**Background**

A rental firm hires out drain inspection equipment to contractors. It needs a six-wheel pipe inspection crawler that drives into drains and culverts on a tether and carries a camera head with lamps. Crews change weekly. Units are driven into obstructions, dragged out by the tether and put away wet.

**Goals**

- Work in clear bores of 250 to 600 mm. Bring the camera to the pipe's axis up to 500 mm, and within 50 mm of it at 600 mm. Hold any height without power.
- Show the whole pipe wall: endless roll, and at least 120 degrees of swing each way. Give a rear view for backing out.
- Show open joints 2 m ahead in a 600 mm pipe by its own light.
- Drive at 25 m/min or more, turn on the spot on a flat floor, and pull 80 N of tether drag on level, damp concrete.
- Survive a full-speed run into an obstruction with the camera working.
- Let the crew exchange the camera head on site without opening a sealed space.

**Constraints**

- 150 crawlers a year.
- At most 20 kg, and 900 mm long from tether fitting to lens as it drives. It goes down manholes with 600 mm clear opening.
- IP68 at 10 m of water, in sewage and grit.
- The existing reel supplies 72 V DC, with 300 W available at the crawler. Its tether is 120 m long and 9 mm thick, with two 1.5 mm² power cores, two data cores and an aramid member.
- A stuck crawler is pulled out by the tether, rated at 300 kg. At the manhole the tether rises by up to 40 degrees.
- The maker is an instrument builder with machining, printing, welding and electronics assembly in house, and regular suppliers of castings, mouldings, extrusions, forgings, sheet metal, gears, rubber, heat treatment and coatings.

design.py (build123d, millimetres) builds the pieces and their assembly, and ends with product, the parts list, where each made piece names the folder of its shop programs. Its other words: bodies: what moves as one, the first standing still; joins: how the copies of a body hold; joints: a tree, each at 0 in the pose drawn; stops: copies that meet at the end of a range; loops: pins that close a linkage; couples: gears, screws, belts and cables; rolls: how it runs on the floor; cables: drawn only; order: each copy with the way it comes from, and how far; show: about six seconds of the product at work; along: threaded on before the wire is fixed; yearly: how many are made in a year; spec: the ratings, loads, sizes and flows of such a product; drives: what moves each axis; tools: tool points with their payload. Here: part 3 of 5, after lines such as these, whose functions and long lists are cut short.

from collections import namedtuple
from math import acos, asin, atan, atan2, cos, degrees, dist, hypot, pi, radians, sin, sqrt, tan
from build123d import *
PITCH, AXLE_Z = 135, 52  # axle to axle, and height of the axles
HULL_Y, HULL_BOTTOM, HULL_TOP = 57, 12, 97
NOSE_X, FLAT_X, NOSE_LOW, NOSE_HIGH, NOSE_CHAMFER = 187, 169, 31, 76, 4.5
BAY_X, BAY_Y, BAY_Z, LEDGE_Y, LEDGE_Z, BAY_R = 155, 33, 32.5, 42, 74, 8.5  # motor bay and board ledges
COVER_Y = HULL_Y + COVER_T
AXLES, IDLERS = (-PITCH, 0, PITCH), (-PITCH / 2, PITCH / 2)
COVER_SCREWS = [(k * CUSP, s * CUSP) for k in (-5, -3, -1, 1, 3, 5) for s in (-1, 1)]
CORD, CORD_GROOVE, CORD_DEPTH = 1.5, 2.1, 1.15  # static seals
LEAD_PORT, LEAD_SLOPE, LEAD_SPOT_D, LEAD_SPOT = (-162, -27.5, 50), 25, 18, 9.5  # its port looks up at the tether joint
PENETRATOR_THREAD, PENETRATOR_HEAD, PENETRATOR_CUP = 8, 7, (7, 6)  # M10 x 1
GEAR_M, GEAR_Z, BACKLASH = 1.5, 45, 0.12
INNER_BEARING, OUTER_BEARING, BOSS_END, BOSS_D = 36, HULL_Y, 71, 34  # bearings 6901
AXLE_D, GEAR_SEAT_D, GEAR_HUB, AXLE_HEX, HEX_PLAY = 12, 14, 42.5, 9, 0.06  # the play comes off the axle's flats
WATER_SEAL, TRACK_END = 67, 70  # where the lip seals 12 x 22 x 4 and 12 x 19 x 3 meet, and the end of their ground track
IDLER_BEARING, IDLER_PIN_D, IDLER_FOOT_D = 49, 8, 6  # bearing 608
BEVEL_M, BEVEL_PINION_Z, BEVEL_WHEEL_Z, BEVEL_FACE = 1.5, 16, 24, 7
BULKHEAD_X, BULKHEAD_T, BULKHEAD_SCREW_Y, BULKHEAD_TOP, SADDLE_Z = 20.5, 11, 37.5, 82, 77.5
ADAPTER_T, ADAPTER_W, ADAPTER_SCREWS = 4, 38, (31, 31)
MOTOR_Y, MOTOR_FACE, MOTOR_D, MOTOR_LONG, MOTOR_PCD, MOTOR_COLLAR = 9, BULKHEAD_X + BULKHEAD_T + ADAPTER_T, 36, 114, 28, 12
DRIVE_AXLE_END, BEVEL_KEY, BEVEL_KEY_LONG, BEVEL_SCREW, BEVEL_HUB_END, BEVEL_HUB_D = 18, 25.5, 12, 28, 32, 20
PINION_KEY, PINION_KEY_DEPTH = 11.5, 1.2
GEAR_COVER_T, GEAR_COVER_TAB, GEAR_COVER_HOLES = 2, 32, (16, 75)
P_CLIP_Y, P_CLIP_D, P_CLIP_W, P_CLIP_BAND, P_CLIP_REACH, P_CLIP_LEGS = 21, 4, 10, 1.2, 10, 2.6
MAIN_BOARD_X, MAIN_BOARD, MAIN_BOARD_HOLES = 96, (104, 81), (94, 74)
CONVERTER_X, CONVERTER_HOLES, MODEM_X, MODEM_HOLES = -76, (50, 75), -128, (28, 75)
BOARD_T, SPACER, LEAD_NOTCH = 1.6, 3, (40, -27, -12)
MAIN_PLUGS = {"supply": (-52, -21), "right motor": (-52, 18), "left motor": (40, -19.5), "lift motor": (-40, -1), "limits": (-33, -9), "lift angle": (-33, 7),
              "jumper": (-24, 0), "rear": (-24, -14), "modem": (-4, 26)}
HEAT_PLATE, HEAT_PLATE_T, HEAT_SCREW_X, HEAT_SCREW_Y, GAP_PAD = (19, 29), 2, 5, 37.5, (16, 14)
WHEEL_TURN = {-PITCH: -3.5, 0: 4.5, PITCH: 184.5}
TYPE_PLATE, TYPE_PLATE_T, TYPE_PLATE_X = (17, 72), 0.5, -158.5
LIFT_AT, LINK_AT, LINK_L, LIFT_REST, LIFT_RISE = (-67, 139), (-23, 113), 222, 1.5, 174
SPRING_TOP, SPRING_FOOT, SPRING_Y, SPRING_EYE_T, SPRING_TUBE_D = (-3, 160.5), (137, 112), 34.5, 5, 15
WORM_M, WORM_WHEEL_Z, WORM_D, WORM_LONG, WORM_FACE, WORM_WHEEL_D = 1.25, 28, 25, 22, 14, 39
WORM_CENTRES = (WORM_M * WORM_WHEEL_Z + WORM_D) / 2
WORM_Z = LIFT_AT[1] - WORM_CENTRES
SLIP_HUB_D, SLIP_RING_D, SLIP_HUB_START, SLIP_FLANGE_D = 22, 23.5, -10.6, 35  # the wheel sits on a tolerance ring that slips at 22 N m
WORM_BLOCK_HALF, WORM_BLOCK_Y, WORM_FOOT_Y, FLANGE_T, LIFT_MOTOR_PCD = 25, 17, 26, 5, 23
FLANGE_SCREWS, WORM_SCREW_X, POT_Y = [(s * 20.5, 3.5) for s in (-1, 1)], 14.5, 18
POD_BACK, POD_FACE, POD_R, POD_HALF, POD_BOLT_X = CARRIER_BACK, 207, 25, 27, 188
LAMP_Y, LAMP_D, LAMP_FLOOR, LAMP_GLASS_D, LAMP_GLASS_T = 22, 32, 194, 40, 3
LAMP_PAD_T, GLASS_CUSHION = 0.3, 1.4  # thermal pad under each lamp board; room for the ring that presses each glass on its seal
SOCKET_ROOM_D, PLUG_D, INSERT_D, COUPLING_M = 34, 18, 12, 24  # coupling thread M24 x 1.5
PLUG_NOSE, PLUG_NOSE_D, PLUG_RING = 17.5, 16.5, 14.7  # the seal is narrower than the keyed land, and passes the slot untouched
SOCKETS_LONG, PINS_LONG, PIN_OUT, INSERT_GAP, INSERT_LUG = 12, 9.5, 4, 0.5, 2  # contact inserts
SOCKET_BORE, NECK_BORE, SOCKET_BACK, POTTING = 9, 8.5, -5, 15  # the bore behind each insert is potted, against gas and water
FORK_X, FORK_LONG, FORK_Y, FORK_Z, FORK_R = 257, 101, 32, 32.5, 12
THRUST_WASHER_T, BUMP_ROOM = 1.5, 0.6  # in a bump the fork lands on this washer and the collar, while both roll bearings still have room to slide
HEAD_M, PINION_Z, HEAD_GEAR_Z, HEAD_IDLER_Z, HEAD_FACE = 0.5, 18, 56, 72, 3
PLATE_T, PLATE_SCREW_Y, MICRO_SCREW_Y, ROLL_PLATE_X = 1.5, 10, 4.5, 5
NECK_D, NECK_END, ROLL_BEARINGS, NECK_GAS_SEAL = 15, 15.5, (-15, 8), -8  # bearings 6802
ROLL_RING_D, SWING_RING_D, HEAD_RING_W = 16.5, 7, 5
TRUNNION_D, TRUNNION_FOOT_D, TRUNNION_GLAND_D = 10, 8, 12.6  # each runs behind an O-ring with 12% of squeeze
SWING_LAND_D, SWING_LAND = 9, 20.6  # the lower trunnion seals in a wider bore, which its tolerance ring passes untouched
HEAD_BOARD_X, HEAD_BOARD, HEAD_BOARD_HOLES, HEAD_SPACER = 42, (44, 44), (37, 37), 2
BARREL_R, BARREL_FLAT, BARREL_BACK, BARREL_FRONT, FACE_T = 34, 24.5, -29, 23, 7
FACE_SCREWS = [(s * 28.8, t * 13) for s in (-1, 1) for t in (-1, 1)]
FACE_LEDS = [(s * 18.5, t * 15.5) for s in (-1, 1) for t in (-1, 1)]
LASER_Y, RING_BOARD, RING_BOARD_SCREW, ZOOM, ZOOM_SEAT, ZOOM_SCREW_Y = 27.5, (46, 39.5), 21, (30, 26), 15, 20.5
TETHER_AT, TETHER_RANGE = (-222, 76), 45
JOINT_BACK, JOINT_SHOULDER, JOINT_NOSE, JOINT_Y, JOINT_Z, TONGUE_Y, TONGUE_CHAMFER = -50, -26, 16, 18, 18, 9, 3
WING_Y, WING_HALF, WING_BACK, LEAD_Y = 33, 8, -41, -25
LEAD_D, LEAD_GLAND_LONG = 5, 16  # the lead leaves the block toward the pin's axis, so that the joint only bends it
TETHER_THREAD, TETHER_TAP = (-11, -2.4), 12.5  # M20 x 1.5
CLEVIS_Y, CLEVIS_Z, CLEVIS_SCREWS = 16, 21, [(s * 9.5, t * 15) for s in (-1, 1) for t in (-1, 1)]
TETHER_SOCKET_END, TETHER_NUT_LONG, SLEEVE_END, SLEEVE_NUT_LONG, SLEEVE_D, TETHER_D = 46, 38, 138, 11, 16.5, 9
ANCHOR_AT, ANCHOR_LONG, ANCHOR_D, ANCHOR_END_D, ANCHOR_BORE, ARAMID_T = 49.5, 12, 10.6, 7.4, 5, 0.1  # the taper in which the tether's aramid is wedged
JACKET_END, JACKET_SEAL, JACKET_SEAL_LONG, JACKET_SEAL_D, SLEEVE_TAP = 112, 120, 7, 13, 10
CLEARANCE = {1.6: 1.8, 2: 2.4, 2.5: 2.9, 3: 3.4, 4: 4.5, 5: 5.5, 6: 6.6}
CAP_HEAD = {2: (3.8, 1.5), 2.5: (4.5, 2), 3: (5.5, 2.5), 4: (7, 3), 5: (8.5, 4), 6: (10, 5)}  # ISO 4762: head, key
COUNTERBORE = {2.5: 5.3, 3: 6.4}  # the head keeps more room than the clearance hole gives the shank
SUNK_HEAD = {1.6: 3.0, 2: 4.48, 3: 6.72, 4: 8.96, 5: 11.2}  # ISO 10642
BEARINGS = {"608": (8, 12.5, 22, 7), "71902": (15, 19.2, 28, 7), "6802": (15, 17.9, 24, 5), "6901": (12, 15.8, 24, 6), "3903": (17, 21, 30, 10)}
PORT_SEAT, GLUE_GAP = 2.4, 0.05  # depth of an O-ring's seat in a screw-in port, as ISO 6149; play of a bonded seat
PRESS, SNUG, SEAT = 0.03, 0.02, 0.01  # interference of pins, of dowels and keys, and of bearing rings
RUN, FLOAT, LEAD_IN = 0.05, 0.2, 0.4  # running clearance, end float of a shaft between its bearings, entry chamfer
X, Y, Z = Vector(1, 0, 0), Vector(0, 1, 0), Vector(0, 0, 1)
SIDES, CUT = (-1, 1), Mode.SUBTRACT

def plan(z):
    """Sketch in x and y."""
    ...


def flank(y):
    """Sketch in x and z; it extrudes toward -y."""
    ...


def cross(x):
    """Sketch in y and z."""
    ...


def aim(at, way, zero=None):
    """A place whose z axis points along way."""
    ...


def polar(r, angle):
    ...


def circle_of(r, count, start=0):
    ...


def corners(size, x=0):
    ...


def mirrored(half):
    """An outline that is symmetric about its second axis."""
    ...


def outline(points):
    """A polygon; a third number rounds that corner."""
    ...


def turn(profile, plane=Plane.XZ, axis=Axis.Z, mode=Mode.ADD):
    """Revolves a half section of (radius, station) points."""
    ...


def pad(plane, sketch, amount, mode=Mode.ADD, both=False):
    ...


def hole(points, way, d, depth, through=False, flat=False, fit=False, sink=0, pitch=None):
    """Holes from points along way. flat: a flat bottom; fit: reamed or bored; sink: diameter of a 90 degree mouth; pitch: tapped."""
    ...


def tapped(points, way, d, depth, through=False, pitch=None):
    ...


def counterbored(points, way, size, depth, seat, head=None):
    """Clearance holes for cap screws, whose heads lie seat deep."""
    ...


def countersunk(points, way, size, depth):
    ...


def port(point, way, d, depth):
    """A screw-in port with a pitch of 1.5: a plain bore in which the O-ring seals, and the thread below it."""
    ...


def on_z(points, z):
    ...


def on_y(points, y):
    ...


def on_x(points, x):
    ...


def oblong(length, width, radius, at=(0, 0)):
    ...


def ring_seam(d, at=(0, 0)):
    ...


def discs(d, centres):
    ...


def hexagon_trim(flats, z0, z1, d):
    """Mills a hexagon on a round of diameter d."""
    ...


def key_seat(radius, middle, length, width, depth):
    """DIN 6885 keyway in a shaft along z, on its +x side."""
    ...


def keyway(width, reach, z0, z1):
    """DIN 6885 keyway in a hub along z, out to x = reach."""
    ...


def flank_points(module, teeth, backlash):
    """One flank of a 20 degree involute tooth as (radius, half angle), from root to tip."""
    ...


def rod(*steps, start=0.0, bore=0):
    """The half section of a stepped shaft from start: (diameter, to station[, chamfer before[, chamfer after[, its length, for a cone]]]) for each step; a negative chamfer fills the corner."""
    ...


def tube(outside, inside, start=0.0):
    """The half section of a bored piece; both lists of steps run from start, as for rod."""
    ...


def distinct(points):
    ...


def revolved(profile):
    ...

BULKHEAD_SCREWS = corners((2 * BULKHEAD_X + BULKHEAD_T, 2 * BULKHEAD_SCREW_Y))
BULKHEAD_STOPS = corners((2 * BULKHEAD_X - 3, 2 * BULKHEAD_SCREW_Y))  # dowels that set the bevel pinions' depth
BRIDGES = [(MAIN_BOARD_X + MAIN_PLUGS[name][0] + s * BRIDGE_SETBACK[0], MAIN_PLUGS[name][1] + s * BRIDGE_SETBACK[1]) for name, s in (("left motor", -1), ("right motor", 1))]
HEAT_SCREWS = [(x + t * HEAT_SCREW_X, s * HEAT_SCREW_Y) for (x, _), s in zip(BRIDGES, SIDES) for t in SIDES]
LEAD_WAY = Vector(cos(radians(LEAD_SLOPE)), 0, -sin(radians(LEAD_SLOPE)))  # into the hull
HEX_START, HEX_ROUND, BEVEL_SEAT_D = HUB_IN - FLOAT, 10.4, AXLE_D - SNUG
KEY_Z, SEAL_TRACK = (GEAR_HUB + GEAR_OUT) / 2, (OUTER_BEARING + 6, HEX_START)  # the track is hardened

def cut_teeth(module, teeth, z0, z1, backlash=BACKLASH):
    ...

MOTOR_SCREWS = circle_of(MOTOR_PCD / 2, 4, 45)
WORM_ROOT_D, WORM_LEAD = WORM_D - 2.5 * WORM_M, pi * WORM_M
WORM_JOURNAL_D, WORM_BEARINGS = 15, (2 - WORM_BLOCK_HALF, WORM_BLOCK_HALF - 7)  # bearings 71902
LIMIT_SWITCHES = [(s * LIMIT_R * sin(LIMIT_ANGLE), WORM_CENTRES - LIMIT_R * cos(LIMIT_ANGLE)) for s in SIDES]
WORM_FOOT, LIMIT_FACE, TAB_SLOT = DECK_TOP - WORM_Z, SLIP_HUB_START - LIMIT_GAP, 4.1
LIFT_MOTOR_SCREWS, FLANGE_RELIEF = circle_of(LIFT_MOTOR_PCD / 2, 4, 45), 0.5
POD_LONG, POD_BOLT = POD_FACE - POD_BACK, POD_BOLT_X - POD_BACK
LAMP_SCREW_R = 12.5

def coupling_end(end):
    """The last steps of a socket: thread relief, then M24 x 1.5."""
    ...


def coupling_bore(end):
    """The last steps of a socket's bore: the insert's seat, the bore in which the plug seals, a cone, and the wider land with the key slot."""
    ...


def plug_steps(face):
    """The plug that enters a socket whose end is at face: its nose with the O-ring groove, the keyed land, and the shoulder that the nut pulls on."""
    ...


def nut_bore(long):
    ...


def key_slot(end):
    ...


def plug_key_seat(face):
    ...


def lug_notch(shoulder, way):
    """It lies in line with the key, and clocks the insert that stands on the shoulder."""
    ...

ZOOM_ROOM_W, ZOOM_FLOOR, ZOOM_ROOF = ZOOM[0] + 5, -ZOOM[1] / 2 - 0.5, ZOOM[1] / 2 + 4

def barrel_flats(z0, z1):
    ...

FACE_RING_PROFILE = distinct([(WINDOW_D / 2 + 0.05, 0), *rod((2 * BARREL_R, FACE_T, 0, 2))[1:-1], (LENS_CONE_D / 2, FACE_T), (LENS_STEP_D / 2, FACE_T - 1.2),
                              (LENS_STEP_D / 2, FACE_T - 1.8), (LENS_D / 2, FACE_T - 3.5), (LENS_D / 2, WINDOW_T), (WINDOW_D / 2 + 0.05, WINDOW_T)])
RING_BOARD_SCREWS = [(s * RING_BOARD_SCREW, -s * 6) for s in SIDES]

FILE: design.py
def make_face_ring():
    with BuildPart() as ring:
        turn(FACE_RING_PROFILE)
        barrel_flats(0, FACE_T)
        for s in SIDES:
            pad(cross(0), outline([(s * (BARREL_FLAT - 1.5), FACE_T), (s * BARREL_FLAT, FACE_T), (s * BARREL_FLAT, FACE_T - 1.5)]), BARREL_R, CUT, both=True)
        hole(on_z(FACE_LEDS, FACE_T), -Z, 6, FACE_T, through=True, sink=8.4)
        hole([(s * LASER_Y, 0, FACE_T) for s in SIDES], -Z, 4.1, FACE_T, through=True, sink=7)
        counterbored(on_z(FACE_SCREWS, FACE_T), -Z, 2.5, FACE_T, 2, head=COUNTERBORE[2.5])
        tapped(on_z(RING_BOARD_SCREWS, 0), Z, 2, 4)
    return ring.part


HEAD_GEAR_D, HEAD_BACKLASH = HEAD_M * (HEAD_GEAR_Z + 2), 0.06
GEAR_PLANE = FORK_Z + 2  # the swing gears lie this far from the roll axis
TRUNNION_START, SWING_FOOT, SWING_RING, SWING_FOOT_SEAL = ZOOM_ROOF + 0.5, 0.5 - ZOOM_FLOOR, 15, 22.4
JOURNAL = (TRUNNION_D - RUN, FORK_Z + FLOAT / 2)


def coned(profile, d=TRUNNION_D - 2 * LEAD_IN):
    """The journal begins with a cone from d, which opens the O-ring without a cut."""
    k = profile.index((JOURNAL[0] / 2, BARREL_FLAT))
    return distinct([*profile[:k], (d / 2, BARREL_FLAT), (JOURNAL[0] / 2, BARREL_FLAT + 1.5), *profile[k + 1:]])


# Both trunnions are drawn out to change their O-rings: the lower by its thread, the upper by the groove in its head.
SWING_GEAR_PROFILE = coned(rod((TRUNNION_FOOT_D - PRESS, SWING_RING, LEAD_IN), (SWING_RING_D, SWING_RING + HEAD_RING_W), (TRUNNION_FOOT_D - PRESS, SWING_LAND),
                               (SWING_LAND_D - PRESS, SWING_FOOT_SEAL - 0.75), (SWING_LAND_D - 1.6, SWING_FOOT_SEAL + 0.75), (SWING_LAND_D - PRESS, BARREL_FLAT),
                               JOURNAL, (11.6, GEAR_PLANE), (HEAD_GEAR_D, GEAR_PLANE + HEAD_FACE), start=SWING_FOOT), SWING_LAND_D - PRESS)
TRUNNION_PROFILE = coned(tube([(TRUNNION_FOOT_D + PRESS, BARREL_FLAT, LEAD_IN), JOURNAL, (11.6, FORK_Z + 1.5), (9.6, FORK_Z + 3), (11.6, FORK_Z + 4.5, 0, 0.3)],
                              [(5, FORK_Z + 4.5, 0.5, 0.5)], TRUNNION_START))  # low-strength sealant seals the foot
ROLL_GEAR_X, ROLL_GEAR_END = 1.5, ROLL_BEARINGS[1] - BUMP_ROOM
ROLL_RING_END = ROLL_GEAR_END - 0.8
ROLL_GEAR_PROFILE = tube([(HEAD_GEAR_D, ROLL_GEAR_X + HEAD_FACE), (20, ROLL_GEAR_END, 0, 0.3)], [(ROLL_RING_D, ROLL_RING_END, LEAD_IN), (NECK_D + PRESS, ROLL_GEAR_END)], ROLL_GEAR_X)
HEAD_IDLER_PROFILE = tube([(8, 1.8), (HEAD_M * (HEAD_IDLER_Z + 2), 1.8 + HEAD_FACE)], [(4, 1.8 + HEAD_FACE)])
PINION_PROFILE = tube([(HEAD_M * (PINION_Z + 2), HEAD_FACE)], [(2, HEAD_FACE)])


def head_gear(profile, teeth, z):
    with BuildPart() as gear:
        turn(profile)
        cut_teeth(HEAD_M, teeth, z, z + HEAD_FACE, HEAD_BACKLASH)
    return gear.part


def make_swing_gear():
    with BuildPart() as gear:
        add(head_gear(SWING_GEAR_PROFILE, HEAD_GEAR_Z, GEAR_PLANE))
        tapped([(0, 0, GEAR_PLANE + HEAD_FACE)], -Z, 4, 7)
    return gear.part


def make_swing_idler():
    return head_gear(HEAD_IDLER_PROFILE, HEAD_IDLER_Z, 1.8)


def make_head_pinion():
    with BuildPart() as pinion:
        add(head_gear(PINION_PROFILE, PINION_Z, 0))
        with BuildSketch():  # the D of the motor's shaft
            Circle(1.53)
            with Locations((0, 2.03)):
                Rectangle(4, 2, mode=CUT)
        extrude(amount=HEAD_FACE, mode=CUT)
    return pinion.part


def make_roll_gear():
    return head_gear(ROLL_GEAR_PROFILE, HEAD_GEAR_Z, ROLL_GEAR_X)


def make_trunnion():
    return revolved(TRUNNION_PROFILE)


def make_motor_plate():
    """The motor lies against z = 0."""
    with BuildPart() as plate:
        pad(plan(0), oblong(2 * PLATE_SCREW_Y + 5.6, 9, 4.4), PLATE_T)
        hole([(0, 0, PLATE_T)], -Z, 4.1, PLATE_T, through=True)
        countersunk([(s * MICRO_SCREW_Y, 0, PLATE_T) for s in SIDES], -Z, 1.6, PLATE_T)
        hole([(s * PLATE_SCREW_Y, 0, PLATE_T) for s in SIDES], -Z, CLEARANCE[2], PLATE_T, through=True)
    return plate.part


# ================================================================ tether joint
CLEVIS_BACK = -NOSE_X - TETHER_AT[0]
CLEVIS_SEAT, TETHER_PORT_X, TETHER_PORT_Y = JOINT_NOSE + 6, -33.5, JOINT_Y - 3


def make_tether_clevis():
    with BuildPart() as clevis:
        pad(flank(0), outline([(-10, -10, 9), (JOINT_NOSE, -10), (JOINT_NOSE, -CLEVIS_Z), (CLEVIS_BACK, -CLEVIS_Z), (CLEVIS_BACK, CLEVIS_Z), (JOINT_NOSE, CLEVIS_Z),
                               (JOINT_NOSE, 10), (-10, 10, 9)]), CLEVIS_Y, both=True)
        pad(plan(0), outline([(-11, -TONGUE_Y - 0.3), (JOINT_NOSE, -TONGUE_Y - 0.3), (JOINT_NOSE, TONGUE_Y + 0.3), (-11, TONGUE_Y + 0.3)]), CLEVIS_Z, CUT, both=True)
        hole([(0, CLEVIS_Y, 0)], -Y, 10, 2 * CLEVIS_Y, through=True, fit=True)
        counterbored(on_x(CLEVIS_SCREWS, JOINT_NOSE), X, 5, CLEVIS_BACK - JOINT_NOSE, CLEVIS_SEAT - JOINT_NOSE)
    return clevis.part


def make_tether_block():
    """The two flats on its nose are the joint's stops."""
    nose = polar(JOINT_NOSE, TETHER_RANGE)
    crest = nose[0] - (JOINT_Z - nose[1]) * tan(radians(TETHER_RANGE))
    with BuildPart() as block:
        pad(cross(JOINT_BACK), outline(mirrored([(JOINT_Y - 7, -JOINT_Z), (JOINT_Y, 7 - JOINT_Z), (JOINT_Y, JOINT_Z - 7), (JOINT_Y - 7, JOINT_Z)])), JOINT_SHOULDER - JOINT_BACK)
        pad(flank(0), outline([(JOINT_SHOULDER, -JOINT_Z), (JOINT_NOSE, -JOINT_Z), (JOINT_NOSE, -2), polar(JOINT_NOSE - 0.5, TETHER_RANGE / 2),
                               (nose[0] - 1.5, nose[1] + 1.5), (crest, JOINT_Z), (JOINT_SHOULDER, JOINT_Z)]), TONGUE_Y, both=True)
        for s in SIDES:
            edge = [(TONGUE_Y - TONGUE_CHAMFER, JOINT_Z), (TONGUE_Y, JOINT_Z), (TONGUE_Y, JOINT_Z - TONGUE_CHAMFER)]
            pad(cross(JOINT_SHOULDER), outline([(s * y, z) for y, z in edge]), JOINT_NOSE - JOINT_SHOULDER, CUT)
        pad(flank(-JOINT_Y), outline([(x, s * WING_HALF) for x, s in ((WING_BACK, -1), (JOINT_SHOULDER, -1), (JOINT_SHOULDER, 1), (WING_BACK, 1))]), WING_Y - JOINT_Y)
        hole([(0, TONGUE_Y, 0)], -Y, 10.1, 2 * TONGUE_Y, through=True, fit=True)
        port((JOINT_BACK, 0, 0), X, 20, TETHER_TAP)
        tapped([(JOINT_SHOULDER, LEAD_Y, 0)], -X, 12, 8.5, pitch=1.5)
        # cross way for the wires, closed by a sunk screw plug
        hole([(TETHER_PORT_X, JOINT_Y, 0)], -Y, 12.5, JOINT_Y - TETHER_PORT_Y, flat=True)
        tapped([(TETHER_PORT_X, TETHER_PORT_Y, 0)], -Y, 8, 9.5, pitch=1)
        hole([(TETHER_PORT_X, JOINT_Y, 0)], -Y, 6.5, JOINT_Y - LEAD_Y)
    return block.part

TETHER_PIN_PROFILE = rod((15, 0, 0.5), (10 - PRESS, 2 * CLEVIS_Y + 0.2), (8, 2 * CLEVIS_Y + 1.25), (10 - PRESS, 2 * CLEVIS_Y + 3, 0, 0.5), start=-2.5)
TETHER_PINS, TETHER_SOCKETS = TETHER_SOCKET_END - PLUG_NOSE - INSERT_GAP, TETHER_SOCKET_END - PLUG_NOSE  # the faces of the two inserts
TETHER_SOCKET_PROFILE = tube([(20, TETHER_THREAD[1], 1), (17.6, 0), (31, TETHER_SOCKET_END - 16, 0.3, 0.8), *coupling_end(TETHER_SOCKET_END)],
                             [(SOCKET_BORE, TETHER_PINS - PINS_LONG), *coupling_bore(TETHER_SOCKET_END)], TETHER_THREAD[0])
TETHER_NUT_PROFILE = tube([(33, TETHER_NUT_LONG, 1, 6)], nut_bore(TETHER_NUT_LONG))
ANCHOR_END, ANCHOR_TAPER = ANCHOR_AT + ANCHOR_LONG, (ANCHOR_D - ANCHOR_END_D) / 2
SLEEVE_PROFILE = tube([*plug_steps(TETHER_SOCKET_END), (18, TETHER_SOCKET_END + 27, 0, 0.7), (SLEEVE_D, SLEEVE_END)],
                      [(INSERT_D + GLUE_GAP, TETHER_SOCKETS + SOCKETS_LONG, LEAD_IN), (ANCHOR_D, ANCHOR_END, 0, -ANCHOR_TAPER, ANCHOR_LONG), (ANCHOR_END_D, JACKET_END),
                       (TETHER_D + 0.3, JACKET_SEAL), (JACKET_SEAL_D, SLEEVE_END)], TETHER_SOCKETS)
ANCHOR_PROFILE = tube([(ANCHOR_D - 2 * ARAMID_T, ANCHOR_END, 0, ANCHOR_TAPER, ANCHOR_LONG)], [(ANCHOR_BORE, ANCHOR_END, 0.5)], ANCHOR_AT)
SLEEVE_THREAD = (SLEEVE_END - 8, SLEEVE_END - 1.6)  # M14 x 1
SLEEVE_NUT_PROFILE = tube([(JACKET_SEAL_D - 0.3, SLEEVE_THREAD[0], 0.3), (14, SLEEVE_THREAD[1], 0.6), (12.5, SLEEVE_END), (18, SLEEVE_END + SLEEVE_NUT_LONG, 0.7, 1.5)],
                          [(TETHER_D + 0.3, SLEEVE_END + SLEEVE_NUT_LONG, 0, 0.5)], JACKET_SEAL + JACKET_SEAL_LONG)


def make_tether_pin():
    return revolved(TETHER_PIN_PROFILE)


def make_tether_socket():
    with BuildPart() as socket:
        turn(TETHER_SOCKET_PROFILE)
        hexagon_trim(28, 16, TETHER_SOCKET_END - 16, 31)
        key_slot(TETHER_SOCKET_END)
        lug_notch(TETHER_PINS - PINS_LONG, -1)
    return socket.part


def make_tether_nut():
    with BuildPart() as nut:
        turn(TETHER_NUT_PROFILE)
        hexagon_trim(30, 0, 12, 33)
    return nut.part


def make_tether_sleeve():
    """The tether's aramid is wedged in its taper; the nut at its end squeezes a rubber seal on the jacket."""
    with BuildPart() as sleeve:
        turn(SLEEVE_PROFILE)
        plug_key_seat(TETHER_SOCKET_END)
        lug_notch(TETHER_SOCKETS + SOCKETS_LONG, 1)
        tapped([(0, 0, SLEEVE_END)], -Z, 14, SLEEVE_TAP, pitch=1)
    return sleeve.part


def make_anchor_cone():
    """The cores pass through it; the aramid is spread round it, wetted with epoxy, and drawn into the sleeve's taper."""
    return revolved(ANCHOR_PROFILE)


def make_sleeve_nut():
    with BuildPart() as nut:
        turn(SLEEVE_NUT_PROFILE)
        hole(on_z(circle_of(6.4, 2), SLEEVE_END + SLEEVE_NUT_LONG), -Z, 1.5, 2.5)  # for a pin spanner
    return nut.part


# ================================================================ circuit boards
def bare_board(sketch, holes, d):
    with BuildPart() as board:
        pad(plan(0), sketch, BOARD_T)
        with Locations(*holes):
            Hole(d / 2)
    return board.part


PEG_D, PEG_PITCH, PEG_SETBACK = 3, 4.7, 4.6  # pegs of a Micro-Fit 3.0 header, 8 ways


def make_main_board():
    x, y0, y1 = LEAD_NOTCH
    plugs = [MAIN_PLUGS["right motor"], MAIN_PLUGS["left motor"]]
    pegs = [ring_seam(PEG_D, (u + inward * PEG_SETBACK, v + s * PEG_PITCH / 2)) for (u, v), inward in zip(plugs, (1, -1)) for s in SIDES]
    return bare_board(oblong(*MAIN_BOARD, 5) - oblong(40, y1 - y0, 2, (x + 20, (y0 + y1) / 2)) - pegs, corners(MAIN_BOARD_HOLES), 3.2)


def make_head_board():
    return bare_board(oblong(*HEAD_BOARD, 3), corners(HEAD_BOARD_HOLES), 2.2)


LAMP_BOARD_D, LAMP_LED_R, LAMP_WIRE_D, RING_BOARD_BORE = LAMP_D - 0.6, 7.8, 4, 29
LAMP_WIRE_PADS = [polar(5, angle) for angle in (315, 285)]


def make_lamp_board():
    """A thermistor sits beside the wire hole, under the reflector's pocket; only the left board's is wired."""
    return bare_board(ring_seam(LAMP_BOARD_D) - ring_seam(LAMP_WIRE_D), circle_of(LAMP_SCREW_R, 2, 90), 2.2)


def make_ring_board():
    return bare_board(oblong(*RING_BOARD, 3) - ring_seam(RING_BOARD_BORE), RING_BOARD_SCREWS, 2.2)


# ================================================================ bought parts, to their catalogue sizes
def socket_screw(profile, key, top, depth):
    with BuildPart() as screw:
        turn(profile)
        with BuildSketch(plan(top)):
            RegularPolygon(key / 2, 6, major_radius=False)
        extrude(amount=-depth, mode=CUT)
    return screw.part


def cap_screw(d, length):  # ISO 4762
    head, key = CAP_HEAD[d]
    return socket_screw(rod((d, 0, 0.12 * d), (head, d, 0, 0.1 * d), start=-length), key, d, 0.55 * d)


def button_screw(d, length):  # ISO 7380
    return socket_screw([*rod((d, 0, 0.12 * d), start=-length)[:-1], (0.95 * d, 0), (0.95 * d, 0.08 * d), (0.86 * d, 0.22 * d), (0.4 * d, 0.55 * d), (0, 0.55 * d)], 0.62 * d, 0.55 * d, 0.35 * d)


def sunk_screw(d, length):  # ISO 10642
    head = SUNK_HEAD[d]
    return socket_screw([*rod((d, (d - head) / 2, 0.1 * d), start=-length)[:-1], (head / 2, 0), (0, 0)], 0.62 * d, 0, 0.44 * d)


def set_screw(d, length):  # ISO 4026
    return socket_screw(rod((d, 0, 0.12 * d), start=-length), d / 2, 0, 0.4 * length)


def hexagon_body(profile, *hexagons):
    """A turned part with hexagons (flats, from, to) on it."""
    with BuildPart() as part:
        turn(profile)
        for flats, z0, z1 in hexagons:
            hexagon_trim(flats, z0, z1, 1.2 * flats)
    return part.part


def nut(d, flats, high, collar=0.0):
    return hexagon_body(tube([(1.15 * flats, high, 0.5, 0.5)] + [(0.94 * flats, high + collar, 0, 0.5)] * bool(collar), [(d, high + collar)]), (flats, 0, high))


def bush(bore, outside, long):
    return revolved(tube([(outside, long)], [(bore, long, 0.15, 0.15)]))


def tolerance_ring(bore, outside, wide):
    """A split band of corrugated spring steel, pressed between a shaft and a bore; it is drawn smooth"""
    with BuildPart() as ring:
        turn(tube([(outside + PRESS, wide, 0.25, 0.25)], [(bore - PRESS, wide)]))
        keyway(0.8, outside, 0, wide)
    return ring.part


def dowel(d, long):
    return revolved(rod((d, long, 0.1 * d, 0.1 * d)))


def parallel_key(width, long):  # DIN 6885 A; it lies along z, its bottom on x = 0
    with BuildPart() as key:
        with BuildSketch(cross(0)):
            SlotOverall(long, width, rotation=90)
        extrude(amount=width)
    return key.part


def square_key(width, long):  # DIN 6885 B
    with BuildPart() as key:
        Box(width, width, long, align=(Align.MIN, Align.CENTER, Align.CENTER))
    return key.part


def clip(groove_d, outside, thick, mouth):
    """A retaining ring, open toward +x."""
    with BuildPart() as ring:
        turn(tube([(outside, thick)], [(groove_d, thick)]))
        pad(plan(0), outline([(0, -mouth / 2), (outside, -mouth / 2 - 1), (outside, mouth / 2 + 1), (0, mouth / 2)]), thick, CUT)
    return ring.part


def inner_ring(code):
    bore, shoulder, _, wide = BEARINGS[code]
    return revolved(tube([(shoulder, wide)], [(bore, wide, 0.25, 0.25)]))


def outer_ring(code):
    """With the balls and shields."""
    _, shoulder, outside, wide = BEARINGS[code]
    lip = outside - 0.35 * (outside - shoulder)
    return revolved(tube([(outside, wide, 0.25, 0.25)], [(lip, 0.3), (shoulder + 0.2, wide - 0.3), (lip, wide)]))


def lip_seal(shaft, outside, wide):
    r, h = shaft / 2, (outside - shaft) / 2
    return revolved([(r + a * h, b * wide) for a, b in [(0.25, 0), (1, 0), (1, 1), (0.75, 1), (0.75, 0.3), (0.4, 0.3), (0.4, 0.9), (0.15, 0.9), (0, 0.7), (0, 0.6)]])


def o_ring(bore, thick):
    with BuildPart() as ring:
        Torus((bore + thick) / 2, thick / 2)
    return ring.part


def cord_seal(seam, thick):
    """An O-ring as it lies in its groove."""
    path = seam.faces()[0].outer_wire()
    with BuildPart() as ring:
        with BuildSketch(Plane(path @ 0, z_dir=path % 0)):
            Circle(thick / 2)
        sweep(path=path)
    return ring.part


def gland(thread, flats, long, cable):
    d = 1.14 * flats
    return hexagon_body(tube([(thread, 0, 0.8), (d, 3.5, 0, 0.5), (thread - 0.5, 6), (d, long - 4, 0.6, 0.8), (flats - 0.5, long, 0, 2.5)], [(cable + 0.3, long)], -6),
                        (flats, 0, 3.5), (flats, 6, long - 4))


def penetrator():
    """Its flange seals on z = 0; the lead's jacket ends in the cup at the thread's end, where the cores are potted."""
    cup_d, cup = PENETRATOR_CUP
    return hexagon_body(tube([(10, 0, 0.5), (14, 1.5), (13.8, PENETRATOR_HEAD, 0, 0.6)], [(cup_d, cup - PENETRATOR_THREAD), (LEAD_D + 0.3, PENETRATOR_HEAD, 0, 0.8)], -PENETRATOR_THREAD),
                        (12, 1.5, PENETRATOR_HEAD))


def potting(bore, long):
    """Resin that fills a bore round the stripped cores."""
    return revolved(rod((bore - GLUE_GAP, long)))


def sleeve_potting():
    """It fills the tether's plug from the insert to the end of the anchor cone."""
    back = TETHER_SOCKETS + SOCKETS_LONG
    with BuildPart() as resin:
        turn(rod((ANCHOR_D - GLUE_GAP, ANCHOR_AT), (ANCHOR_BORE - GLUE_GAP, ANCHOR_END), start=back))
        pad(plan(back), oblong(2, INSERT_LUG, 0.2, (INSERT_D / 2 - 0.6, 0)), INSERT_LUG, CUT)  # the insert's lug
    return resin.part


P_CLIP_AXIS = P_CLIP_D / 2 + P_CLIP_BAND


def p_clip():
    """Its lead runs along y, and its screw stands on +x."""
    legs = lambda low, high: outline([(0, low), (P_CLIP_REACH + P_CLIP_W / 2, low), (P_CLIP_REACH + P_CLIP_W / 2, high), (0, high)])
    band = ring_seam(2 * P_CLIP_AXIS, (0, P_CLIP_AXIS)) + legs(0, P_CLIP_LEGS) - ring_seam(P_CLIP_D, (0, P_CLIP_AXIS)) - legs(P_CLIP_BAND, P_CLIP_LEGS - P_CLIP_BAND)
    with BuildPart() as loop:
        pad(flank(0), band, P_CLIP_W / 2, both=True)
        fillet(loop.edges().filter_by(Axis.Z).group_by(Axis.X)[-1], 0.4 * P_CLIP_W)
        pad(plan(0), ring_seam(4.4, (P_CLIP_REACH, 0)), P_CLIP_LEGS, CUT)
    return loop.part


def type_plate():
    with BuildPart() as plate:
        pad(plan(0), oblong(*TYPE_PLATE, 0.5), TYPE_PLATE_T)
    return plate.part


def gear_motor(d, long, gear_long, boss, shaft, pcd, collar=0):
    """Planetary head, motor and encoder; the face is z = 0."""
    with BuildPart() as case:
        turn([(0, -long), *rod((d - 4, 8 - long, 1), (d - 1, -gear_long, 0.5), (d, 0, 0.5, 0.3), (boss, 2), start=-long)[1:-1], (shaft / 2 + 0.1, 2), (shaft / 2 + 0.1, -6), (0, -6)])
        with Locations(*circle_of(pcd / 2, 4, 45)):
            Cylinder(1.5, 6, align=(Align.CENTER, Align.CENTER, Align.MAX), mode=CUT)
        if collar:
            pad(plan(-6), ring_seam(collar + 0.2), 3, CUT)  # room for the planet carrier
    return case.part


def motor_shaft(d, long, inside=5.5, flat_from=2.5, key=0, collar=0):
    """With its flat toward +y, and a seat for a key 2 x 2 x 12 on +x."""
    with BuildPart() as shaft:
        turn(rod((d, long, 0, 0.3), start=-inside))
        pad(plan(flat_from), outline([(-d, d / 2 - 0.5), (d, d / 2 - 0.5), (d, d), (-d, d)]), long, CUT)
        if key:
            key_seat(d / 2, key, 12, 2, PINION_KEY_DEPTH)
        if collar:
            pad(plan(-inside), ring_seam(collar), inside - 3.05)  # the planet carrier keeps it in the gear head
    return shaft.part


def bevel_gear(teeth, mate, hub, bore):
    """Straight bevel gear; the apex is the origin, the steps of the hub lie toward +z and a tooth on +x."""
    cone, length = atan(teeth / mate), BEVEL_M * hypot(teeth, mate) / 2
    back = lambda up, f=1.0: (f * (length * sin(cone) + up * cos(cone)), f * (length * cos(cone) - up * sin(cone)))
    virtual, toe, root = teeth / cos(cone), 1 - BEVEL_FACE / length, -1.25 * BEVEL_M
    side = [(r - BEVEL_M * virtual / 2, a / cos(cone)) for r, a in flank_points(BEVEL_M, virtual, 0.15)]
    side = side[:1] + side[-4:]
    tooth = [(up, -a) for up, a in side] + side[::-1]
    section = lambda z: Wire.make_polygon([(*polar(back(up)[0] * z / back(up)[1], a + 360 * k / teeth), z) for k in range(teeth) for up, a in tooth])
    heel = back(root - 0.5)
    with BuildPart() as gear:
        add(Solid.make_loft([section(back(BEVEL_M, toe)[1] - 0.5), section(heel[1] + 0.5)], ruled=True))
        turn([(0, back(root - 0.4, toe)[1]), back(root - 0.4, toe), back(1.2 * BEVEL_M, toe), back(1.2 * BEVEL_M), heel, (0, heel[1])], mode=Mode.INTERSECT)
        turn(rod(*hub, start=heel[1]))
        Cylinder(bore / 2, 2 * hub[-1][1], mode=CUT)
    return gear.part


def bevel_wheel():
    with BuildPart() as wheel:
        add(bevel_gear(BEVEL_WHEEL_Z, BEVEL_PINION_Z, [(BEVEL_HUB_D, BEVEL_HUB_END - MOTOR_Y, 0, 0.5)], AXLE_D))
        keyway(4, AXLE_D / 2 + 1.8, 0, BEVEL_HUB_END)
        pad(flank(BEVEL_HUB_D), ring_seam(4, (0, BEVEL_SCREW - MOTOR_Y)), BEVEL_HUB_D, CUT)
    return wheel.part


def bevel_pinion():
    with BuildPart() as pinion:
        add(bevel_gear(BEVEL_PINION_Z, BEVEL_WHEEL_Z, [(20, BULKHEAD_X), (17 + SEAT, BULKHEAD_X + 10, 0, LEAD_IN)], 8))
        keyway(2, -5, 0, MOTOR_FACE)
    return pinion.part


def worm_wheel():
    """Throated wheel; its z axis is the product's y axis, so that its own +y points down at the worm. Each gap is what the worm's thread sweeps out."""
    r, slope, tip = WORM_M * WORM_WHEEL_Z / 2, tan(radians(20)), WORM_D / 2 + 1.2 * WORM_M

    def flank_point(z, h, s, root=False):
        """Where the thread's flank s touches the wheel, h from the worm's axis in the section at z; or where it reaches deepest."""
        rho, v = hypot(h, z), h - WORM_D / 2
        u = s * (WORM_LEAD / 4 + BACKLASH / 2 - (rho - WORM_D / 2) * slope) + WORM_M / 2 * atan2(z, h)
        along = 0 if root else v / (WORM_M / 2 * z / rho ** 2 + s * slope * h / rho)
        return Vector(*polar(hypot(along, r - v), degrees(atan2(along, r - v) - (along - u) / r)), z)

    def section(z):
        deep, shallow = sqrt(tip ** 2 - z ** 2), WORM_CENTRES - WORM_WHEEL_D / 2 - 0.1
        left, right = [[flank_point(z, deep + (shallow - deep) * k / 4, s) for k in range(5)] for s in SIDES]
        floor = [right[0], *[flank_point(z, deep, s, root=True) for s in (1, -1)], left[0]]
        return Wire([Edge.make_spline(left), Edge.make_line(left[-1], right[-1]), Edge.make_spline(right[::-1]), *map(Edge.make_line, floor, floor[1:])])

    gap = Solid.make_loft([section((WORM_FACE + 0.4) * k / 6) for k in range(-3, 4)])
    with BuildPart() as wheel:
        turn(tube([(WORM_WHEEL_D, WORM_FACE / 2)], [(SLIP_RING_D, WORM_FACE / 2, 0.6)], -WORM_FACE / 2))
        Torus(WORM_CENTRES, WORM_D / 2 - WORM_M, mode=CUT)
        add([Rot(0, 0, 360 * (k + 0.5) / WORM_WHEEL_Z) * gap for k in range(WORM_WHEEL_Z)], mode=CUT)
    return wheel.part


def micro_motor():
    with BuildPart() as case:
        pad(plan(0), oblong(12, 10, 0.5), -9)
        with BuildSketch(plan(-9)):
            Circle(6)
            Rectangle(12, 10, mode=Mode.INTERSECT)
        extrude(amount=-12)
        pad(plan(0), ring_seam(4), 0.6)
        pad(plan(0.6), ring_seam(3.1), -3.8, CUT)
        for s in SIDES:
            pad(plan(0), ring_seam(1.6, (s * MICRO_SCREW_Y, 0)), -2.2, CUT)
    return case.part


SPRING_LONG, SPRING_BODY = dist(SPRING_TOP, SPRING_FOOT), 130


def spring_eye(way):
    with BuildSketch() as eye:
        Circle(6)
        with Locations((way * 8, 0)):
            Rectangle(14, 7)
        Circle(3.05, mode=CUT)
    pad(plan(0), eye.sketch, SPRING_EYE_T / 2, both=True)


def gas_spring_tube():
    with BuildPart() as body:
        spring_eye(1)
        turn([(x, r) for r, x in rod((SPRING_TUBE_D + 0.4, 40, 2, 0.3), (SPRING_TUBE_D - 0.6, SPRING_BODY, 0, 1.2), start=15)], Plane.XY, Axis.X)
        pad(cross(22), ring_seam(6.1), SPRING_BODY, CUT)
    return body.part


def gas_spring_rod():
    with BuildPart() as piston:
        spring_eye(-1)
        pad(cross(-14), ring_seam(6), 38 - SPRING_LONG)
    return piston.part


def contact_insert(pins):
    """Eight-way insert with moulded-in contacts; its mating face is z = 0, and the lug at its back clocks it."""
    long = PINS_LONG if pins else SOCKETS_LONG
    with BuildPart() as insert:
        turn(rod((INSERT_D, long, 0.3, 0.3)) if pins else rod((INSERT_D - 0.3, PIN_OUT + 0.5, 0.3), (INSERT_D, long, 0, 0.3)))
        pad(plan(long - 1), oblong(1.4, INSERT_LUG - RUN, 0.2, (INSERT_D / 2 - 0.8, 0)), INSERT_LUG + 1)
        with BuildSketch():
            with PolarLocations(3.6, 8):
                Circle(0.5 if pins else 0.52)
        extrude(amount=-PIN_OUT if pins else PIN_OUT, mode=Mode.ADD if pins else CUT)
    return insert.part


def ring_sensor(rotor_d, outside, wide, tab, tab_wide, eye=0.0):
    """Hollow-shaft potentiometer; its torque tab points along +y."""
    with BuildPart() as case:
        pad(plan(0), ring_seam(outside), wide)
        pad(plan(0), oblong(tab_wide, tab, 1, (0, tab / 2)), wide if not eye else 1.5)
        pad(plan(0), ring_seam(rotor_d + 0.2), wide, CUT)
        if eye:
            pad(plan(0), ring_seam(2.4, (0, eye)), wide, CUT)
    return case.part


def module_on_plate(holes, thick, box):
    with BuildPart() as module:
        pad(plan(0), oblong(holes[0] + 8, holes[1] + 7, 4), thick)
        pad(plan(thick), oblong(box[0], box[1], 2), box[2])
        with Locations(*corners(holes)):
            Hole(1.7)
    return module.part


def block(length, width, high):
    with BuildPart() as pack:
        pad(plan(0), oblong(length, width, 3), high)
    return pack.part


LAMP_BOARD_TOP = LAMP_FLOOR - POD_BACK + LAMP_PAD_T + BOARD_T


def reflector():
    """It stands on the lamp board with an LED in each cup; the two pockets over the screw heads clock it."""
    high = POD_LONG - 0.2 - LAMP_BOARD_TOP
    with BuildPart() as cups:
        turn(rod((LAMP_D - 0.1, high)))
        with PolarLocations(LAMP_LED_R, 3):
            Cone(2.7, 7.6, high, align=(Align.CENTER, Align.CENTER, Align.MIN), mode=CUT)
        pad(plan(0), discs(4.1, circle_of(LAMP_SCREW_R, 2, 90)) + ring_seam(8) + discs(3.2, LAMP_WIRE_PADS), 2.2, CUT)
    return cups.part


def lamp_pad():
    with BuildPart() as sheet:
        pad(plan(0), ring_seam(LAMP_BOARD_D) - ring_seam(LAMP_WIRE_D) - discs(2.4, circle_of(LAMP_SCREW_R, 2, 90)), LAMP_PAD_T)
    return sheet.part


def zoom_module():
    with BuildPart() as camera:
        pad(plan(ZOOM_SEAT), oblong(*ZOOM, 3), -37)
        pad(plan(ZOOM_SEAT), oblong(2 * ZOOM_SCREW_Y + 5, 24, 3), 1.5)
        turn([(0, ZOOM_SEAT), (14, ZOOM_SEAT), (14, 22.5), (12.5, 22.5), (12, 21), (9.5, 21), (9, 19.5), (6.5, 19.5), (6, 18), (3, 18.8), (0, 19)])
        with Locations(*[(s * ZOOM_SCREW_Y, s * 9, ZOOM_SEAT + 1.5) for s in SIDES]):
            Hole(1.2, 1.5)
    return camera.part


# ================================================================ putting it together
PLACES, BODIES, JOINS, ORDER = {}, {}, [], []


def put(piece, body, place):
    """Adds a copy and returns its name."""
    PLACES.setdefault(piece, []).append(place)
    name = f"{piece}-{len(PLACES[piece])}"
    BODIES.setdefault(body, []).append(name)
    return name


def heading(place, way):
    """way: a vector, or 1 or -1 for along or against the place's own z axis."""
    return [round(v, 6) for v in (way if isinstance(way, Vector) else place.z_axis.direction * way)]


def fit(steps, piece, body, place, way=1, travel=20, press=None, glue=None):
    name = put(piece, body, place)
    steps.append({"put": [name], "from": heading(place, way), "travel": travel} if steps else {"put": [name]})
    JOINS.extend([name, other, kind] for other, kind in ((press, "press"), (glue, "glue")) if other)
    return name


def pour(steps, piece, body, place, into):
    name = put(piece, body, place)
    steps.append({"put": [name], "in_place": "poured"})
    JOINS.append([name, into, "glue"])


def fit_all(steps, piece, body, places, way=1, travel=20):
    names = [put(piece, body, place) for place in places]
    steps.append({"put": names, "from": heading(places[0], way), "travel": travel})
    return names


def fit_unit(steps, parts, place, way=1, travel=20):
    """The fixed and the moving part of a bought unit, as (piece, body)."""
    names = [put(piece, body, place) for piece, body in parts]
    steps.append({"put": names, "from": heading(place, way), "travel": travel} if steps else {"put": names})
    return names


def fit_bearing(steps, code, outer_body, inner_body, place, way, seat, travel=20):
    """Returns the inner ring."""
    rings = fit_unit(steps, [(f"Bearing {code} outer ring", outer_body), (f"Bearing {code} inner ring", inner_body)], place, way, travel)
    JOINS.append([rings[0], seat, "press"])
    return rings[1]


def fit_group(steps, name, group, way, travel=None):
    """way: a vector, or a list of moves from its place outward."""
    steps.append({"group": name, "steps": group})
    steps.append({"put": [f"@{name}"], "from": list(way), "travel": travel} if travel else {"put": [f"@{name}"], "path": [list(move) for move in way]})


def screws(steps, kind, body, frame, points, way=Z):
    """Screws whose heads bear at points of frame and look along way."""
    return fit_all(steps, kind, body, [frame * aim(p, way) for p in points], 1, float(kind.partition("x")[2]) + 6)


HERE, NAMES = Location(), {}
SIDE_NAME = {-1: "right", 1: "left"}
AXLE_NAME = dict(zip(AXLES, ("rear", "middle", "front")))
JOINTS, COUPLES, DRIVES, WHEELS, LOOPS = [], [], [], [], []


def hinge(name, on, place, axis, span=None, **more):
    JOINTS.append({"name": name, "type": "hinge", "on": on, "moves": name, "at": list(place.position), "axis": list(axis), **({"range": span} if span else {}), **more})


def axle_frame(s, x, turn_by=0.0):
    """z points out along the axle."""
    return aim((x, 0, AXLE_Z), s * Y) * Rot(0, 0, -s * turn_by)


def fit_gear_train(hull, s):
    side, gears, idlers = SIDE_NAME[s], {}, {}
    for x in AXLES:
        body, frame, group = f"{side} {AXLE_NAME[x]} wheel", axle_frame(s, x, WHEEL_TURN[x] % 180 + 180 * (s > 0) - 180 * (WHEEL_TURN[x] < 0)), []
        hinge(body, "frame", frame, Y)
        ring = fit_bearing(ORDER, "6901", "frame", body, frame * Pos(0, 0, INNER_BEARING), 1, hull, 30)
        NAMES[body] = fit(group, "Axle" if x else "Drive axle", body, frame)
        fit(group, "Key 4x4x10", body, frame * Pos(GEAR_SEAT_D / 2 - 2.5, 0, KEY_Z), frame.x_axis.direction, 10)
        gears[x] = fit(group, "Axle gear", body, frame, -1, 45, press=NAMES[body])
        fit_group(ORDER, body + " axle", group, s * Y, 50)
        JOINS.append([ring, NAMES[body], "press"])
    for x in IDLERS:
        body, frame, group = f"{side} {AXLE_NAME[2 * x]} idler", axle_frame(s, x, 180 * (s > 0) - WHEEL_TURN[0]), []
        hinge(body, "frame", frame, Y)
        idlers[x] = fit(group, "Idler gear", body, frame)
        ring = fit_bearing(group, "608", body, "frame", frame * Pos(0, 0, IDLER_BEARING), 1, idlers[x])
        pin = fit(group, "Idler pin", "frame", frame, 1, 25, press=hull)
        JOINS.append([ring, pin, "press"])
        fit_group(ORDER, body + " set", group, s * Y, 30)
        COUPLES.append({"follows": body, "drive": f"{side} middle wheel", "ratio": -1, "between": [idlers[x], gears[0]]})
        COUPLES.append({"follows": f"{side} {AXLE_NAME[2 * x]} wheel", "drive": body, "ratio": -1, "between": [gears[2 * x], idlers[x]]})
    frame, group = axle_frame(s, 0, 180 * (s > 0)), []
    cover = fit(group, "Side cover", "frame", frame)
    for x in AXLES:
        body = f"{side} {AXLE_NAME[x]} wheel"
        # back to back, with grease between: one keeps the gas in, the other the water out
        fit(group, "Axle seal", "frame", axle_frame(s, x) * aim((0, 0, WATER_SEAL), -Z), 1, 15, press=cover)
        fit(group, "Outer axle seal", "frame", axle_frame(s, x) * Pos(0, 0, WATER_SEAL), 1, 15, press=cover)
        JOINS.append([fit_bearing(group, "6901", "frame", body, axle_frame(s, x) * Pos(0, 0, OUTER_BEARING), -1, cover), NAMES[body], "press"])
    fit(group, "Side cover seal", "frame", frame * Pos(0, 0, HULL_Y + CORD_DEPTH / 2), -1, 10)
    fit_group(ORDER, side + " cover", group, s * Y, 30)
    screws(ORDER, "Countersunk screw M4x12", "frame", frame, on_z(COVER_SCREWS, COVER_Y))


def fit_bevel_wheel(s):
    """It slides on by hand, over its key, against a ring that takes its thrust to the bearing."""
    wheel, frame = f"{SIDE_NAME[s]} middle wheel", axle_frame(s, 0, WHEEL_TURN[0] + 180 * (s > 0))
    for piece, at, off in (("Distance ring", (0, 0, BEVEL_HUB_END), -s * Y * 19), ("Key 4x4x12", (AXLE_D / 2 - 2.5, 0, BEVEL_KEY), frame.x_axis.direction * 5),
                           ("Bevel wheel", (0, 0, MOTOR_Y), -s * Y * 15)):
        last = put(piece, wheel, frame * Pos(at))
        ORDER.append({"put": [last], "path": [list(off), [0, 0, 70]]})
    fit(ORDER, "Set screw M4x4", wheel, frame * aim((0, BEVEL_SEAT_D / 2 + 4, BEVEL_SCREW), Y), 1, 60)
    return last


def fit_motor(hull, s, crown):
    """The right motor lies behind the middle axle, the left one ahead of it."""
    side, wheel, group = SIDE_NAME[s], f"{SIDE_NAME[s]} middle wheel", []
    rotor, ratio = f"{side} motor", BEVEL_WHEEL_Z / BEVEL_PINION_Z
    face = aim((s * MOTOR_FACE, s * MOTOR_Y, AXLE_Z), -s * X, -s * Y)
    spin = face * Rot(0, 0, 180 / BEVEL_PINION_Z - s * ratio * WHEEL_TURN[0])
    gear = spin * Pos(0, 0, MOTOR_FACE) * Rot(0, 180, 0)
    for point in [p for p in BULKHEAD_STOPS if p[0] * s > 0]:
        fit(ORDER, "Dowel 3x8", "frame", Pos(*point, LEDGE_Z - 4.5), 1, 40, press=hull)
    bulkhead = fit(group, "Motor bulkhead", "frame", face * Pos(0, 0, ADAPTER_T))
    ring = fit_bearing(group, "3903", "frame", rotor, face * Pos(0, 0, MOTOR_FACE - BULKHEAD_X - 10), 1, bulkhead)
    pinion = fit(group, "Bevel pinion", rotor, gear, -1, 30, press=ring)
    case, shaft = put("Drive motor", "frame", face), put("Drive motor shaft", rotor, spin)
    keyed = [{"put": [case, shaft]}]
    fit(keyed, "Motor adapter", "frame", face, 1, 25)
    screws(keyed, "Countersunk screw M3x8", "frame", face, on_z(MOTOR_SCREWS, ADAPTER_T))
    fit(keyed, "Key 2x2x12", rotor, spin * Pos(4 - PINION_KEY_DEPTH, 0, PINION_KEY), spin.x_axis.direction, 10)
    fit_group(group, side + " keyed motor", keyed, s * X, 30)
    screws(group, "Cap screw M3x16", "frame", face, on_z(corners(ADAPTER_SCREWS), MOTOR_FACE - BULKHEAD_X))
    fit_group(ORDER, side + " motor set", group, [s * X * 5.2, Z * 70])
    screws(ORDER, "Cap screw M4x16", "frame", HERE, on_z([p for p in BULKHEAD_SCREWS if p[0] * s > 0], BULKHEAD_TOP))
    hinge(rotor, "frame", face, X)
    COUPLES.append({"follows": rotor, "drive": wheel, "ratio": -ratio, "between": [pinion, crown]})
    DRIVES.append({"joint": wheel, "by": [case, shaft], "rated": 6.6, "peak": 9, "speed": 600})  # the peak is the bridge's limit of 6.5 A


PENETRATOR = aim(LEAD_PORT, -LEAD_WAY)
P_CLIP_X = -BULKHEAD_X - BULKHEAD_T / 2

def fit_electrics(hull):
    fit(ORDER, "Gear cover", "frame", Pos(0, 0, LEDGE_Z), 1, 30)
    screws(ORDER, "Cap screw M3x8", "frame", HERE, on_z(corners(GEAR_COVER_HOLES), LEDGE_Z + GEAR_COVER_T))
    fit_all(ORDER, "P-clip", "frame", [aim((P_CLIP_X, s * P_CLIP_Y, SADDLE_Z), Z, -s * Y) for s in SIDES], 1, 30)
    screws(ORDER, "Cap screw M4x8", "frame", HERE, [(P_CLIP_X, s * (P_CLIP_Y - P_CLIP_REACH), SADDLE_Z + P_CLIP_LEGS) for s in SIDES])
    lead = []
    pour(lead, "Lead potting", "frame", PENETRATOR * Pos(0, 0, -PENETRATOR_THREAD), fit(lead, "Penetrator", "frame", PENETRATOR))
    fit_group(ORDER, "tether lead", lead, -LEAD_WAY, 45)
    fit(ORDER, "Desiccant", "frame", Pos(-100, 22, BAY_Z), 1, 70, glue=hull)
    for (x, y), s in zip(BRIDGES, SIDES):
        plate = fit(ORDER, "Heat plate", "frame", Pos(x, 0, LEDGE_Z) * Rot(0, 0, 90 - 90 * s), 1, 30)
        screws(ORDER, "Countersunk screw M3x8", "frame", HERE, on_z([p for p in HEAT_SCREWS if p[1] * s > 0], LEDGE_Z + HEAT_PLATE_T))
        fit(ORDER, "Gap pad", "frame", Pos(x, y, LEDGE_Z + HEAT_PLATE_T), 1, 30, glue=plate)
    fit(ORDER, "Converter", "frame", Pos(CONVERTER_X, 0, LEDGE_Z), 1, 30)
    screws(ORDER, "Cap screw M3x8", "frame", HERE, on_z(corners(CONVERTER_HOLES, CONVERTER_X), LEDGE_Z + 2))
    for piece, x, holes in (("Line modem", MODEM_X, MODEM_HOLES), ("Main board", MAIN_BOARD_X, MAIN_BOARD_HOLES)):
        fit_all(ORDER, "Spacer M3x3", "frame", [Pos(*p, LEDGE_Z) for p in corners(holes, x)], 1, 30)
        fit(ORDER, piece, "frame", Pos(x, 0, LEDGE_Z + SPACER), 1, 30)
        screws(ORDER, "Cap screw M3x10", "frame", HERE, on_z(corners(holes, x), LEDGE_Z + SPACER + BOARD_T))


LIFT = aim((LIFT_AT[0], 0, LIFT_AT[1]), Y)
WORM = Pos(LIFT_AT[0], 0, WORM_Z)


def fit_port_plug(steps, body, place):
    group = []
    fit(group, "Port plug", body, place)
    fit(group, "O-ring 9.5x2", body, place * Pos(0, 0, -PORT_SEAT / 2), -1, 12)
    fit_group(steps, body + " port plug", group, place.z_axis.direction, 15)


def worm_drive():
    steps, motor, shaft = [], [], []
    worm, face = WORM * aim((0, 0, 0), X, Z), WORM * aim((WORM_BLOCK_HALF + FLANGE_T, 0, 0), -X, Z)
    flange = WORM * aim((WORM_BLOCK_HALF, 0, 0), X)
    holder = fit(steps, "Worm block", "frame", WORM)
    rear_ring = fit_bearing(steps, "71902", "frame", "worm", worm * Pos(0, 0, WORM_BEARINGS[0]), 1, holder, 55)
    fit(motor, "Motor flange", "frame", flange)
    drive = fit_unit(motor, [("Lift motor", "frame"), ("Lift motor shaft", "worm")], face * Rot(0, 0, 180), -1, 25)
    screws(motor, "Countersunk screw M3x10", "frame", flange, on_z(LIFT_MOTOR_SCREWS, FLANGE_RELIEF), -Z)
    # the front bearing is pressed on while the worm stands on the anvil; then the two slide on to the motor's shaft by hand
    NAMES["worm"] = fit(shaft, "Worm", "worm", worm)
    front_ring = fit_bearing(shaft, "71902", "frame", "worm", worm * Pos(0, 0, WORM_BEARINGS[1]), 1, holder)
    fit_group(motor, "worm set", shaft, -X, 20)
    JOINS.extend([ring, NAMES["worm"], "press"] for ring in (rear_ring, front_ring))
    screws(motor, "Set screw M4x8", "worm", worm, [(0, 10.5, WORM_SCREW_X)], Y)
    fit_group(steps, "lift motor set", motor, X, 55)
    screws(steps, "Cap screw M3x10", "frame", flange, on_z(FLANGE_SCREWS, FLANGE_T))
    fit_all(steps, "Limit sensor", "frame", [WORM * aim(point, -Y) for point in on_y(LIMIT_SWITCHES, LIMIT_FACE)], 1, 15)  # screwed in to set where they switch
    hinge("worm", "frame", worm, X)
    DRIVES.append({"joint": "lift", "by": drive, "rated": 11, "peak": 16, "speed": 8, "brake": True})
    return steps
